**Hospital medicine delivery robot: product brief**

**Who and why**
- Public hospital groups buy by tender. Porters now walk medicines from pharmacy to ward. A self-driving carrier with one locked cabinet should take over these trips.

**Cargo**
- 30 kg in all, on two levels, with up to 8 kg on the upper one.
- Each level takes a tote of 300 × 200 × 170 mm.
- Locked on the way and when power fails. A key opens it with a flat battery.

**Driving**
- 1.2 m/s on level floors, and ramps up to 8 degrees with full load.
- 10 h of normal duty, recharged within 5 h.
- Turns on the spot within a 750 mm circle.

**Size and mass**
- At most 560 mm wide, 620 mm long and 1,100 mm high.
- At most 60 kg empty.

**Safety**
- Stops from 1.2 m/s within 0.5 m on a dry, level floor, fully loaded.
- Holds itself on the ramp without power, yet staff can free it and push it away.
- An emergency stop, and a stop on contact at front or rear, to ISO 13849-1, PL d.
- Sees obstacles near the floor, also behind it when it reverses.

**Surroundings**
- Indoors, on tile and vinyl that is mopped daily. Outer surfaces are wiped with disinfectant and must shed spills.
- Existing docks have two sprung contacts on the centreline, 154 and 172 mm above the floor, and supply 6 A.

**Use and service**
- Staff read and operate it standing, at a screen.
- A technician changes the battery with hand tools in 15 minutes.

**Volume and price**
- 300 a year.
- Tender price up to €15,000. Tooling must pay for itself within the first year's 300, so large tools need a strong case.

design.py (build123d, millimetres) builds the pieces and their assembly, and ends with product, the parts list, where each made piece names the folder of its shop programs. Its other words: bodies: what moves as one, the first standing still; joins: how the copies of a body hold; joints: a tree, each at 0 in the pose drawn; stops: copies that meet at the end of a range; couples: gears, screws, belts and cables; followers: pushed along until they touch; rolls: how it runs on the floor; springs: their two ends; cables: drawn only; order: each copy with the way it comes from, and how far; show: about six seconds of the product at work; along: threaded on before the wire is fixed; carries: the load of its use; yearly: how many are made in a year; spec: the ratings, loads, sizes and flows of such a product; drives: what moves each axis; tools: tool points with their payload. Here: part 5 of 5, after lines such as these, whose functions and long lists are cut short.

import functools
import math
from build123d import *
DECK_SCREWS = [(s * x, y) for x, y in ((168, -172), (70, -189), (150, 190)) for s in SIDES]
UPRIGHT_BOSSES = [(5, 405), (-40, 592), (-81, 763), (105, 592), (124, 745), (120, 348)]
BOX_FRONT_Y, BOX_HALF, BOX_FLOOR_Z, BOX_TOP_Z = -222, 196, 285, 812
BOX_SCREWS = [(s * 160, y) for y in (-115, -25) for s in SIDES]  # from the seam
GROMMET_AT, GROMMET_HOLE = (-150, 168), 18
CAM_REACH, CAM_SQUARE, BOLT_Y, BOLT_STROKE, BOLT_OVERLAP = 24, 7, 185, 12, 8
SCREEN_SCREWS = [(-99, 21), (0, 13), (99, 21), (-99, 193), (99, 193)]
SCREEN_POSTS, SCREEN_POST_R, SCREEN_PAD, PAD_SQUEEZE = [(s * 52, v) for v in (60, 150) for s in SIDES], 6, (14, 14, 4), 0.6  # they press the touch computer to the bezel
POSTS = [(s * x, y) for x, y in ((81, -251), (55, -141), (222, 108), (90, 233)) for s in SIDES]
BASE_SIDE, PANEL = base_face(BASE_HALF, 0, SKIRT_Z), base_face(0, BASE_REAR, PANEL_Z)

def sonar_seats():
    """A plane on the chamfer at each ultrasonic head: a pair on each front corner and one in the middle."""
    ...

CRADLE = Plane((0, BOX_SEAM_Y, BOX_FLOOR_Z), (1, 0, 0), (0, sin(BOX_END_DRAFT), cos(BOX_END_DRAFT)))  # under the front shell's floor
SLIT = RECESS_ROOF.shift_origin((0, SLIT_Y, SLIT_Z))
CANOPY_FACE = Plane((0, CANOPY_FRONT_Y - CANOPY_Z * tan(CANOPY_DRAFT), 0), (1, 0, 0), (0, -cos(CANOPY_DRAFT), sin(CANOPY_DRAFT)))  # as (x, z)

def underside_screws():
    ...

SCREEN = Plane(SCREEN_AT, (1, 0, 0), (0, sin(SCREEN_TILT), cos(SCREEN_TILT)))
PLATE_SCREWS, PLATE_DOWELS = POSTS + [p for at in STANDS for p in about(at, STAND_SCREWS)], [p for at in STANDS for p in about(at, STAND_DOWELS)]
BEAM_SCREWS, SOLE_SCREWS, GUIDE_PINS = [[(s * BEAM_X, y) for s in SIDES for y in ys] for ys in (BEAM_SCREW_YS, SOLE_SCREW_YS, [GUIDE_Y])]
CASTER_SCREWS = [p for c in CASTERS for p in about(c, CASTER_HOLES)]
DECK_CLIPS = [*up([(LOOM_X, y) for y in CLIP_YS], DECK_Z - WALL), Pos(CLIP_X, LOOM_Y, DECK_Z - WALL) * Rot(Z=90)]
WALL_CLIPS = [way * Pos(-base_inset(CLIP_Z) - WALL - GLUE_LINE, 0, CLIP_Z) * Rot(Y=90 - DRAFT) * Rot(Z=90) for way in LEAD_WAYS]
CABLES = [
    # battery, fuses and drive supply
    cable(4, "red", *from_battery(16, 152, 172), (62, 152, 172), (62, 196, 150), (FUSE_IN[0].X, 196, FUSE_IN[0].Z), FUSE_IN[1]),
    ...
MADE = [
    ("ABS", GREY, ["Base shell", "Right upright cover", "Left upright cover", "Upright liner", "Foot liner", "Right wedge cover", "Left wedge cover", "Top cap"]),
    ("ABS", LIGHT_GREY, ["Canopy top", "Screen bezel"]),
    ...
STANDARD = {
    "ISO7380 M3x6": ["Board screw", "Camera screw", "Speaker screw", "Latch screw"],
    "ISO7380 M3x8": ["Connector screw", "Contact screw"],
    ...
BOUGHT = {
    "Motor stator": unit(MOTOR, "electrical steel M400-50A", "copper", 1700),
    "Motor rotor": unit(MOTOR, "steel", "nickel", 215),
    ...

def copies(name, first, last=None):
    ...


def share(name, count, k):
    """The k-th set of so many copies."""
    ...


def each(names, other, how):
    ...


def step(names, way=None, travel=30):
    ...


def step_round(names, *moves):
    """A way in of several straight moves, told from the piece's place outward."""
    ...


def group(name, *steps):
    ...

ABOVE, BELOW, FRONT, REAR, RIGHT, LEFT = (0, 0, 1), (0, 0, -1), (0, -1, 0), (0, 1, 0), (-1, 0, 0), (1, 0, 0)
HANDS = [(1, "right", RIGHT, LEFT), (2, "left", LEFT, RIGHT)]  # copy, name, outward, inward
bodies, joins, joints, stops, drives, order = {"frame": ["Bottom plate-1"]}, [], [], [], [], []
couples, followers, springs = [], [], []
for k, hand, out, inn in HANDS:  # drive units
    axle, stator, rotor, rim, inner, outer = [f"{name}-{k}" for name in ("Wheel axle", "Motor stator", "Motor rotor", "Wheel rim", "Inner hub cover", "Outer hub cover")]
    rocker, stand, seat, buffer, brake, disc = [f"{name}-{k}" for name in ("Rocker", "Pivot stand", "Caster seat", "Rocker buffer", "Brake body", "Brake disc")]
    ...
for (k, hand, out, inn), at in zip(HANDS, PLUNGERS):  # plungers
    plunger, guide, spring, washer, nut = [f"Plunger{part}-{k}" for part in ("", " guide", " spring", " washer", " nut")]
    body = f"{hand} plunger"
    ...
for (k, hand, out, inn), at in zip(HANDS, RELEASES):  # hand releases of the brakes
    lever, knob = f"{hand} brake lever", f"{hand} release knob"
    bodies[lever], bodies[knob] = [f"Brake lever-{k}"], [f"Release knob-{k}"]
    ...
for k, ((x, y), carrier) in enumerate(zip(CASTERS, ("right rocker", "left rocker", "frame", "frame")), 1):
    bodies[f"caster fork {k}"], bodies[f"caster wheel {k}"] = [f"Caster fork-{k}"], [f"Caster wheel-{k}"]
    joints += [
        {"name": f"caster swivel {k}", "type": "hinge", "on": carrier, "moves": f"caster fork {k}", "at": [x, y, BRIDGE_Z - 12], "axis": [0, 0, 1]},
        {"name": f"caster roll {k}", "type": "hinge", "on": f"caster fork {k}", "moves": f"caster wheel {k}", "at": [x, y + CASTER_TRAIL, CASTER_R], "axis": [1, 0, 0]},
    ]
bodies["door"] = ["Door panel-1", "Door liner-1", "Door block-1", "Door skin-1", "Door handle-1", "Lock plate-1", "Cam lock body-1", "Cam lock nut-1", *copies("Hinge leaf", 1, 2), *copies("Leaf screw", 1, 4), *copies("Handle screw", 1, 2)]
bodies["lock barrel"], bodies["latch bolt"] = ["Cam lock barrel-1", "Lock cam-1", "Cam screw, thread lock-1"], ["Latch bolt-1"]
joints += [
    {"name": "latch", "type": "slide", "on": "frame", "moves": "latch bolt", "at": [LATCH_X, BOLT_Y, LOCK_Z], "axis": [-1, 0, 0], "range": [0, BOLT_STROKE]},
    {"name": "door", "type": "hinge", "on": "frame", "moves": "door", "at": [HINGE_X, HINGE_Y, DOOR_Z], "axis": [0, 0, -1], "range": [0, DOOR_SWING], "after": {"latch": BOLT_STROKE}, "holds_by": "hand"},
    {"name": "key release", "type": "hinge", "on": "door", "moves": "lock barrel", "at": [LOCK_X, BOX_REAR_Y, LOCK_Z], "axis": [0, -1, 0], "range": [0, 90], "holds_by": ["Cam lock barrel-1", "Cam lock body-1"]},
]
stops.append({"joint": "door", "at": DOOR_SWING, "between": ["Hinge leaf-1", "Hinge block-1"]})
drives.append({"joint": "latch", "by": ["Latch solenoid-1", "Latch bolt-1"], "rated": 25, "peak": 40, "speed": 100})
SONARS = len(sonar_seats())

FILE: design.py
joins += [
    *each(copies("Board standoff", 1, 8), "Rear caster bridge-1", "press"), *each([*copies("Light standoff", 1, 4), *copies("Underside standoff", 1, 2)], "Canopy plate-1", "press"),
    *each(copies("Cradle nut", 1, 4), "Cradle tray-1", "press"), *each(copies("Bracket nut", 1, 6), "Screen bracket-1", "press"), ["Battery pad-1", "Battery tray-1", "glue"],
    *each(copies("Bracket nut", 7, 8), "Canopy plate-1", "press"), *each(copies("Bracket nut", 9, 10), "Camera bracket-1", "press"),
    *each(copies("Tray nut", 1, 4), "Bottom plate-1", "press"), *each(copies("Hold-down nut", 1, 4), "Battery tray-1", "press"),
    *each(copies("Caster nut", 9, 16), "Rear caster bridge-1", "press"), *[[f"Guide pin-{k}", f"Chassis beam-{k}", "press"] for k in (1, 2)],
    ["Plate grommet-1", "Top plate-1", "snap"], ["Shell plug-1", "Shell socket-1", "snap"], ["Latch plug-1", "Latch socket-1", "snap"], *each(copies("Cable saddle", 1, 2), "Top plate-1", "glue"),
    *each(copies("Sonar sleeve", 1, SONARS), "Base shell-1", "press"), *[[f"Ultrasonic sensor-{k}", f"Sonar sleeve-{k}", "press"] for k in range(1, SONARS + 1)],
    *each(["Front safety edge-1", "Rear safety edge-1", "Panel frame-1", "Lidar seal-1", *copies("Edge cap", 1, 4), *copies("Loom clip", 1, len(DECK_CLIPS + WALL_CLIPS))], "Base shell-1", "glue"),
    *each(["Camera window-1", "Top cap-1", "Well seal-1", *copies("Antenna", 1, 2), *copies("Canopy boss", 1, 4)], "Canopy top-1", "glue"), *each(["Light diffuser-1", "Floor window-1"], "Canopy underside-1", "glue"),
    *each(["Touch computer-1", "Screen bezel-1"], "Screen tape-1", "glue"), *each(copies("Screen pad", 1, len(SCREEN_POSTS)), "Touch computer-1", "glue"),
    *each([*copies("Side seam strip", 1, 2), *copies("Cross seam strip", 1, 2), *copies("Shelf block", 1, 2)], "Box front shell-1", "glue"),
    *each([*copies("Side seam strip", 1, 2), *copies("Cross seam strip", 1, 2), *copies("Shelf block", 3, 4), *copies("Box pad", 1, 2)], "Box rear shell-1", "glue"),
    ["Box grommet-1", "Box rear shell-1", "snap"], *each(["Door skin-1", "Door block-1", "Door liner-1"], "Door panel-1", "glue"), *[[f"Hinge pin-{k}", f"Hinge block-{k}", "press"] for k in (1, 2)],
    *each(copies("Latch standoff", 1, 4), "Door frame-1", "press"), ["Door gasket-1", "Door frame-1", "glue"],
]
for k, hand, out, inn in HANDS:  # uprights
    sill, rail, post, strut, cover = f"Frame sill-{k}", f"Frame rail-{k}", f"Frame post-{k}", f"Frame strut-{k}", f"{hand.title()} upright cover-1"
    bosses = share("Upright boss", len(UPRIGHT_BOSSES), k)
    joins += [*each([post, strut, f"Frame tab-{k}", "Cradle tray-1"], sill, "weld"), *each([post, strut, *copies("Cross tube", 1, 2)], rail, "weld"), ["Cradle tray-1", post, "weld"], [f"Frame sole-{k}", f"Frame tab-{k}", "weld"]]
    joins += [*each([f"Post bush-{k}", f"Post bush-{k + 2}"], post, "press"), *each(share("Rivet nut", 3, k)[:2], strut, "stake"), [f"Rivet nut-{3 * k}", rail, "stake"]]
    joins += each([*share("Rivet nut", 2, k + 3), *share("Rivet nut", 2, k + 5)], f"Cross tube-{k}", "stake")
    joins += each([f"Upper slot inlay-{k}", f"Lower slot inlay-{k}", f"Foot liner-{k}", *bosses], cover, "glue")
    joins += each([f"Sole seal-{k}", f"Foot seal-{k}"], f"Frame sole-{k}", "glue")
    order += [
        group(f"{hand} side frame", step(sill), step(post, REAR), step(strut, ABOVE), step(rail, FRONT, 240), step(f"Frame tab-{k}", BELOW), step(f"Frame sole-{k}", BELOW)),
        group(f"{hand} upright", step(cover), step([f"Upper slot inlay-{k}", f"Lower slot inlay-{k}"], out, 15), step(bosses, inn, 20)),
    ]

CHASSIS_SCREWS, OFF_PANEL, OFF_SCREEN = len(PLATE_SCREWS), tuple(PANEL.z_dir), tuple(SCREEN.z_dir)
IN_PANEL, UNDER_SCREEN, UNDER_CRADLE = [tuple(-plane.z_dir) for plane in (PANEL, SCREEN, CRADLE)]
order += [
    group("driver shelf", step("Driver shelf-1"), step("Servo driver-1", ABOVE), step(copies("Unit screw, thread lock", 3, 6), ABOVE, 15)),
    group("rear bridge", step("Rear caster bridge-1"), step(copies("Board standoff", 1, 8), BELOW, 15), step(copies("Caster nut", 9, 16), ABOVE, 10),
          step(["Power board-1", "Control board-1", "Shell socket-1"], ABOVE), *[step([f"Release control-{k}", f"Release knob-{k}"], ABOVE) for k in (1, 2)],
          step([*copies("Board screw", 1, 8), *copies("Connector screw", 9, 10), *copies("Release screw, thread lock", 1, 4)], ABOVE, 60)),
    group("top plate", step("Top plate-1"),
          step([*copies("Chassis beam", 1, 2), *copies("Deck standoff", 1, len(DECK_SCREWS)), "Plate grommet-1", *copies("Foot socket", 1, 2), "Battery connector-1", "Safety controller-1", "Lidar-1"], ABOVE),
          step([*copies("Beam screw, thread lock", 1, len(BEAM_SCREWS)), *copies("Lidar screw", 1, 4)], BELOW, 20),
          step([*copies("Guide pin", 1, 2), *copies("Connector screw", 1, 4), *copies("Unit screw, thread lock", 11, 14)], ABOVE),
          step(["Navigation computer-1", *copies("Cable saddle", 1, 2)], BELOW), step(copies("Unit screw, thread lock", 7, 10), BELOW, 15),
          *[step(copies(name, 1, 2), BELOW, 80) for name in ("Plunger guide", "Plunger spring", "Plunger")], *[step(copies(name, 1, 2), ABOVE) for name in ("Plunger washer", "Plunger nut")]),
    step("Bottom plate-1"), step(copies("Tray nut", 1, 4), ABOVE, 10),
    step([*copies("Lower post", 1, len(POSTS)), "Contactor-1"], ABOVE), step(copies("Unit screw, thread lock", 1, 2), ABOVE, 50),
    *[step(f"@{hand} drive unit", ABOVE, 110) for k, hand, out, inn in HANDS], step(copies("Chassis screw, thread lock", 1, CHASSIS_SCREWS), BELOW, 20),
    step("@driver shelf", ABOVE, 100), step("@rear bridge", ABOVE, 100), step(copies("Upper post", 1, len(POSTS)), ABOVE),
    # Motors, brakes and driver are plugged in from above, before the top plate goes on.
    step("@top plate", ABOVE, 60), step(copies("Chassis screw, thread lock", CHASSIS_SCREWS + 1, 2 * CHASSIS_SCREWS), ABOVE, 20),

    group("base shell", step("Base shell-1"), step("Panel frame-1", IN_PANEL, 15), step(["Lidar seal-1", *copies("Loom clip", 1, len(DECK_CLIPS + WALL_CLIPS))], BELOW, 200),
          *[step(f"{name}-{k}", tuple(seat.z_dir), 15) for name in ("Sonar sleeve", "Ultrasonic sensor") for k, seat in enumerate(sonar_seats(), 1)],
          step("Front safety edge-1", FRONT, 160), step("Rear safety edge-1", REAR, 150), *[step([f"Edge cap-{k}", f"Edge cap-{k + 2}"], out) for k, hand, out, inn in HANDS]),
    group("charge panel", step("Charge panel-1"), step(copies("Charge contact", 1, 2), IN_PANEL, 15), step([*copies("Contact screw", 1, 4), "Main switch-1", "Fuse holder-1", *copies("Board fuse holder", 1, 2)], OFF_PANEL, 45),
          step(["Main switch nut-1", *copies("Fuse holder nut", 1, 3)], IN_PANEL, 40), *[step(copies(name, 1, 2), IN_PANEL, 40) for name in ("Ring lug", "Terminal washer", "Terminal screw")]),
    step("@base shell", ABOVE, 240), step(copies("Deck screw", 1, len(DECK_SCREWS)), ABOVE, 15), step_round("Shell plug-1", (0, 0, 15), (0, 60, 0)),
    step("@charge panel", OFF_PANEL, 45), step(copies("Panel screw", 1, 4), OFF_PANEL, 15),

    group("cradle", step("Cradle tray-1"), step(copies("Cradle nut", 1, 4), UNDER_CRADLE, 10)),
    group("frame", step("@cradle"), *[step(f"@{hand} side frame", out) for k, hand, out, inn in HANDS], step(copies("Cross tube", 1, 2), ABOVE),
          *[step(share("Rivet nut", 3, k), inn, 15) for k, hand, out, inn in HANDS], step([*copies("Rivet nut", 7, 10), *copies("Post bush", 1, 2)], ABOVE, 15), step([*copies("Rivet nut", 11, 14), *copies("Post bush", 3, 4)], BELOW, 15),
          step(copies("Foot plug", 1, 2), BELOW, 20), step(copies("Connector screw", 5, 8), BELOW, 20), *[step(f"{name}-{k}", inn, 60) for name in ("Sole seal", "Foot seal") for k, hand, out, inn in HANDS]),

    group("camera bracket", step("Camera bracket-1"), step(copies("Bracket nut", 9, 10), BELOW, 10),
          step("Camera angle-1", ABOVE), step(copies("Bracket screw", 5, 6), ABOVE, 10), step(["Depth camera-1", "Colour camera-1"], ABOVE), step(copies("Camera screw", 1, 2), BELOW, 10), step(copies("Camera screw", 3, 4), REAR, 10)),
    group("canopy plate", step("Canopy plate-1"), step(copies("Bracket nut", 7, 8), BELOW, 10), step([*copies("Underside standoff", 1, 2), *copies("Light standoff", 1, 4)], ABOVE),
          step("Floor camera-1", tuple(SLIT.z_dir)), step(copies("Camera screw", 5, 6), tuple(-SLIT.z_dir), 10), step("Light board-1", BELOW), step(copies("Board screw", 9, 12), BELOW, 10),
          step(["@camera bracket", "Loudspeaker-1"], ABOVE), step([*copies("Bracket screw", 1, 2), *copies("Speaker screw", 1, 2)], ABOVE, 10)),
    group("canopy top", step("Canopy top-1"), step([*copies("Canopy boss", 1, 4), *copies("Antenna", 1, 2)], BELOW, 90), step("Camera window-1", tuple(CANOPY_FACE.z_dir), 10),
          step(["Top cap-1", "Well seal-1", "Emergency stop button-1", "Reset button-1"], ABOVE, 40), step(["Stop button nut-1", "Reset button nut-1"], BELOW, 45)),
    group("bezel", step("Screen bezel-1"), step("Screen tape-1", UNDER_SCREEN), step("Touch computer-1", UNDER_SCREEN), step(copies("Screen pad", 1, len(SCREEN_POSTS)), UNDER_SCREEN)),
    group("screen", step("Screen bracket-1"), step(copies("Bracket nut", 1, 4), UNDER_SCREEN, 10), step(copies("Bracket nut", 5, 6), ABOVE, 10), step("Screen back-1", OFF_SCREEN),
          step(copies("Screen mount screw", 1, 4), OFF_SCREEN), step("@bezel", OFF_SCREEN), step(copies("Bezel screw", 1, len(SCREEN_SCREWS)), UNDER_SCREEN)),
    group("canopy underside", step("Canopy underside-1"), step("Floor window-1", tuple(-SLIT.z_dir)), step("Latch socket-1", BELOW), step(["Light diffuser-1", "Latch socket nut-1"], ABOVE)),

    group("door frame", step("Door frame-1"), step(copies("Latch standoff", 1, 4), REAR, 15)),
    group("rear shell", step("Box rear shell-1"), step("@door frame", REAR), step(copies("Door frame screw", 1, 4), FRONT), step("Box grommet-1", ABOVE, 10), step(copies("Box pad", 1, 2), BELOW, 10),
          step(["Latch solenoid-1", "Latch bolt-1"], FRONT, 215), step(copies("Latch screw", 1, 4), FRONT), step(["Door gasket-1", *copies("Hinge block", 1, 2)], REAR), step(copies("Hinge screw", 1, 4), FRONT), step(copies("Shelf block", 3, 4), FRONT, 215)),
    group("box", step("Box front shell-1"), step([*copies("Shelf block", 1, 2), *copies("Side seam strip", 1, 2), *copies("Cross seam strip", 1, 2)], REAR, 200),
          step("Shelf-1", REAR, 240), *[step_round(copies(f"Shelf {part}", 1, 2), (0, 0, 40), (0, 320, 0)) for part in ("washer", "screw")], step("@rear shell", REAR, 165),
          *[step_round(f"Shelf {part}-{k + 2}", (0, 0, 40), (inn[0] * 120, 0, 0), (0, 130, 0)) for part in ("washer", "screw") for k, hand, out, inn in HANDS]),
    group("door", step("Door panel-1"), step([*copies("Hinge leaf", 1, 2), "Door block-1"], REAR), step("Door liner-1", FRONT), step(copies("Leaf screw", 1, 4), FRONT, 15), step("Door skin-1", REAR),
          step(["Door handle-1", "Cam lock body-1", "Cam lock barrel-1"], REAR, 50), step("Lock plate-1", FRONT, 35), step(copies("Handle screw", 1, 2), FRONT, 30), step("Cam lock nut-1", FRONT, 35), step("Lock cam-1", FRONT, 10), step("Cam screw, thread lock-1", FRONT, 15)),

    group(
        "upper body", step("@frame"),
        *[s for k, hand, out, inn in HANDS for s in (
            step(f"@{hand} upright", out, 40), step(f"Foot liner-{k}", REAR, 260), step(f"Upright liner-{k}", inn, 20),
            step([*share("Liner screw", 3, k), *share("Upright screw", len(UPRIGHT_BOSSES), k)], inn, 15), step(f"{hand.title()} wedge cover-1", out), step(share("Wedge screw", 2, k), inn, 15))],
        step("@canopy plate", ABOVE), step(copies("Canopy plate screw", 1, 4), ABOVE, 15),
        step("@canopy top", ABOVE, 90), step_round(copies("Canopy screw", 1, 4), (0, 0, -60), (0, -400, 0)),
        step("@screen", ABOVE, 80), step_round(copies("Bracket screw", 3, 4), (0, 0, -60), (0, 120, 0)),
        step_round("@canopy underside", (0, 0, -35), (0, -520, 0)), step(copies("Underside screw", 1, len(underside_screws())), BELOW, 15),
    ),
    step("@upper body", ABOVE, 80), step(copies("Sole washer", 1, 4), ABOVE, 70), step(copies("Sole screw", 1, 4), ABOVE, 90),
    step("@box", tuple(CRADLE.y_dir), 480), *[step_round(f"Box {part}-{k}", CRADLE.z_dir * 80, (-x, 0, 0), (0, 380, 0)) for part in ("washer", "screw") for k, (x, y) in enumerate(BOX_SCREWS, 1)],
    step_round("Latch plug-1", (0, 0, -90), (-GROMMET_AT[0], 0, 0), (0, 120, 0)),
    {**step("@door", REAR, 50), "aside": {"Latch bolt-1": [-BOLT_STROKE, 0, 0]}}, step(copies("Hinge pin", 1, 2), ABOVE, 45),

    # Casters and battery go in from below, with the robot on a stand; the battery comes last, so that all wiring is done dead.
    # For service the box comes out (four screws and its plug) and the upper body lifts off (four screws). The charge panel is taken off and the shell's plug drawn through the hatch;
    # then the shell (six screws) lifts off with its loom. The boards lie under their window, the plungers' nuts on the top plate, and the motors draw out sideways.
    *[step([f"Caster {part}-{k}" for part in ("plate", "fork", "wheel")], BELOW, 110) for k in range(1, 5)], step(copies("Caster screw, thread lock", 1, len(CASTER_SCREWS)), BELOW, 15),
    group("battery", step("Battery tray-1"), step(copies("Hold-down nut", 1, 4), BELOW, 10), step("Battery pad-1", ABOVE), step("Battery-1", ABOVE), step(copies("Battery hold-down", 1, 2), ABOVE, 150), step(copies("Hold-down screw", 1, 4), ABOVE, 15)),
    step("@battery", BELOW, 150), step(copies("Tray screw", 1, 4), BELOW, 15),
]

product = {
    "name": "Hospital medicine delivery robot",
    "yearly": 300,
    "pieces": {
        **{name: {"folder": name.lower().replace(" ", "_").replace("-", "_"), "material": material, "finish": finish} for material, finish, names in MADE for name in names},
        **{name: {"bought": size} for size, names in STANDARD.items() for name in names},
        **BOUGHT,
    },
    "bodies": bodies,
    "joins": joins,
    "joints": joints,
    "stops": stops,
    "couples": couples,
    "followers": followers,
    "springs": springs,
    "drives": drives,
    "rolls": {"along": [0, -1, 0], "wheels": [["right wheel", "Tyre-1"], ["left wheel", "Tyre-2"], *[[f"caster roll {k}", f"Caster wheel-{k}"] for k in range(1, 5)]]},
    "tools": [{"on": "Box front shell-1", "at": [0, -20, BOX_FLOOR_Z + 4], "payload_kg": 30}],
    "carries": [{"on": ["Box front shell-1"], "newtons": 220}, {"on": ["Shelf-1"], "newtons": 80}],
    # Rails: battery 25.6 V (20 A, 30 A peak) > its connector > fuse 30 A > main switch > contactor > servo driver, on 4 mm2 wire.
    #   Main switch > fuse 10 A in the panel > power board, on 1.5 mm2 wire.
    #   Charge contacts (6 A, full in about 5 h) > fuse 10 A and ideal diode on the board > second fuse 10 A in the panel > battery side of the main switch: switched off, the robot is dead and still charges.
    #   Behind the board's 5 A fuse: 12 V 4.5 A and 5 V 1 A from two converters, and 24 V (fuse 3 A) for safety controller, brakes and the driver's logic. 3.3 V comes from a regulator on the control board.
    # Hub motors, 0.95 N m/A: one channel of the servo driver each, set to 6.7 A and to 16 A for 3 s, by three 1.5 mm2 wires (orange); Hall sensors and encoder head by a 3 mm cable each (grey).
    #   The driver ramps the speed at 0.8 m/s2, and brakes with 7 N m a wheel at most, which is 2 m/s2 on the level and less down a ramp.
    #   It reverses at 0.3 m/s while the lidar, between the uprights, sees 0.3 m clear behind; nearer, and into the dock, at 0.1 m/s, from which it stops in 7 of the rear edge's 10 mm of overtravel.
    # Safety controller (yellow): reads both contacts of the stop button, the two safety edges (orange), the contactor's mirror contact and a pulse train from the control board, to which it reports.
    #   Any of them takes the driver's torque off, opens the contactor and lets the brakes fall in; the computers run on. After the stop button only the reset button starts it again.
    #   To start, it charges the driver through 50 ohm on the power board for 0.5 s, closes the contactor, and lifts the brakes.
    # Brakes (white): the controller's output feeds a third converter, which gives 24 V for 0.5 s and then 7 V. When the output drops, a transistor opens the coils' return, and they empty into a 33 V clamp.
    #   The two knobs at the rear lift the brakes without current, for pushing; a switch in each brake then holds the driver's torque off.
    # Control board: link to the power board, with the volts of battery and driver (grey); CAN to driver, battery and navigation computer (green); RS485 and 5 V through the six ultrasonic sensors (grey);
    #   an input for the door contact; transistor outputs for the latch solenoid (grey) and the light board (white); a high-side output for the pulse train, fed with 24 V from the safety controller's supply terminal.
    # Shell plug: both safety edges and the ultrasonic sensors.
    # Foot plugs: screen supply and latch on the right; stop, reset, light and Ethernet on the left.
    # Navigation computer, 12 V: lidar by USB, touch computer by Ethernet (blue). Touch computer, 12 V: the three cameras by USB, loudspeaker, two antennas.
    "cables": CABLES,
    "order": order,
    "show": [
        {"light": True, "seconds": 0.3},
        {"move": {"roll": 500}, "seconds": 1.7},
        {"move": {"latch": BOLT_STROKE}, "seconds": 0.2},
        {"move": {"door": 100}, "seconds": 1.3},
        {"move": {"door": 0}, "seconds": 1.1},
        {"move": {"latch": 0}, "seconds": 0.2},
        {"move": {"roll": 800}, "seconds": 1.2},
    ],
    "spec": {"grams": 50000, "volts": 25.6, "watts": 50, "run_hours": 10},
}
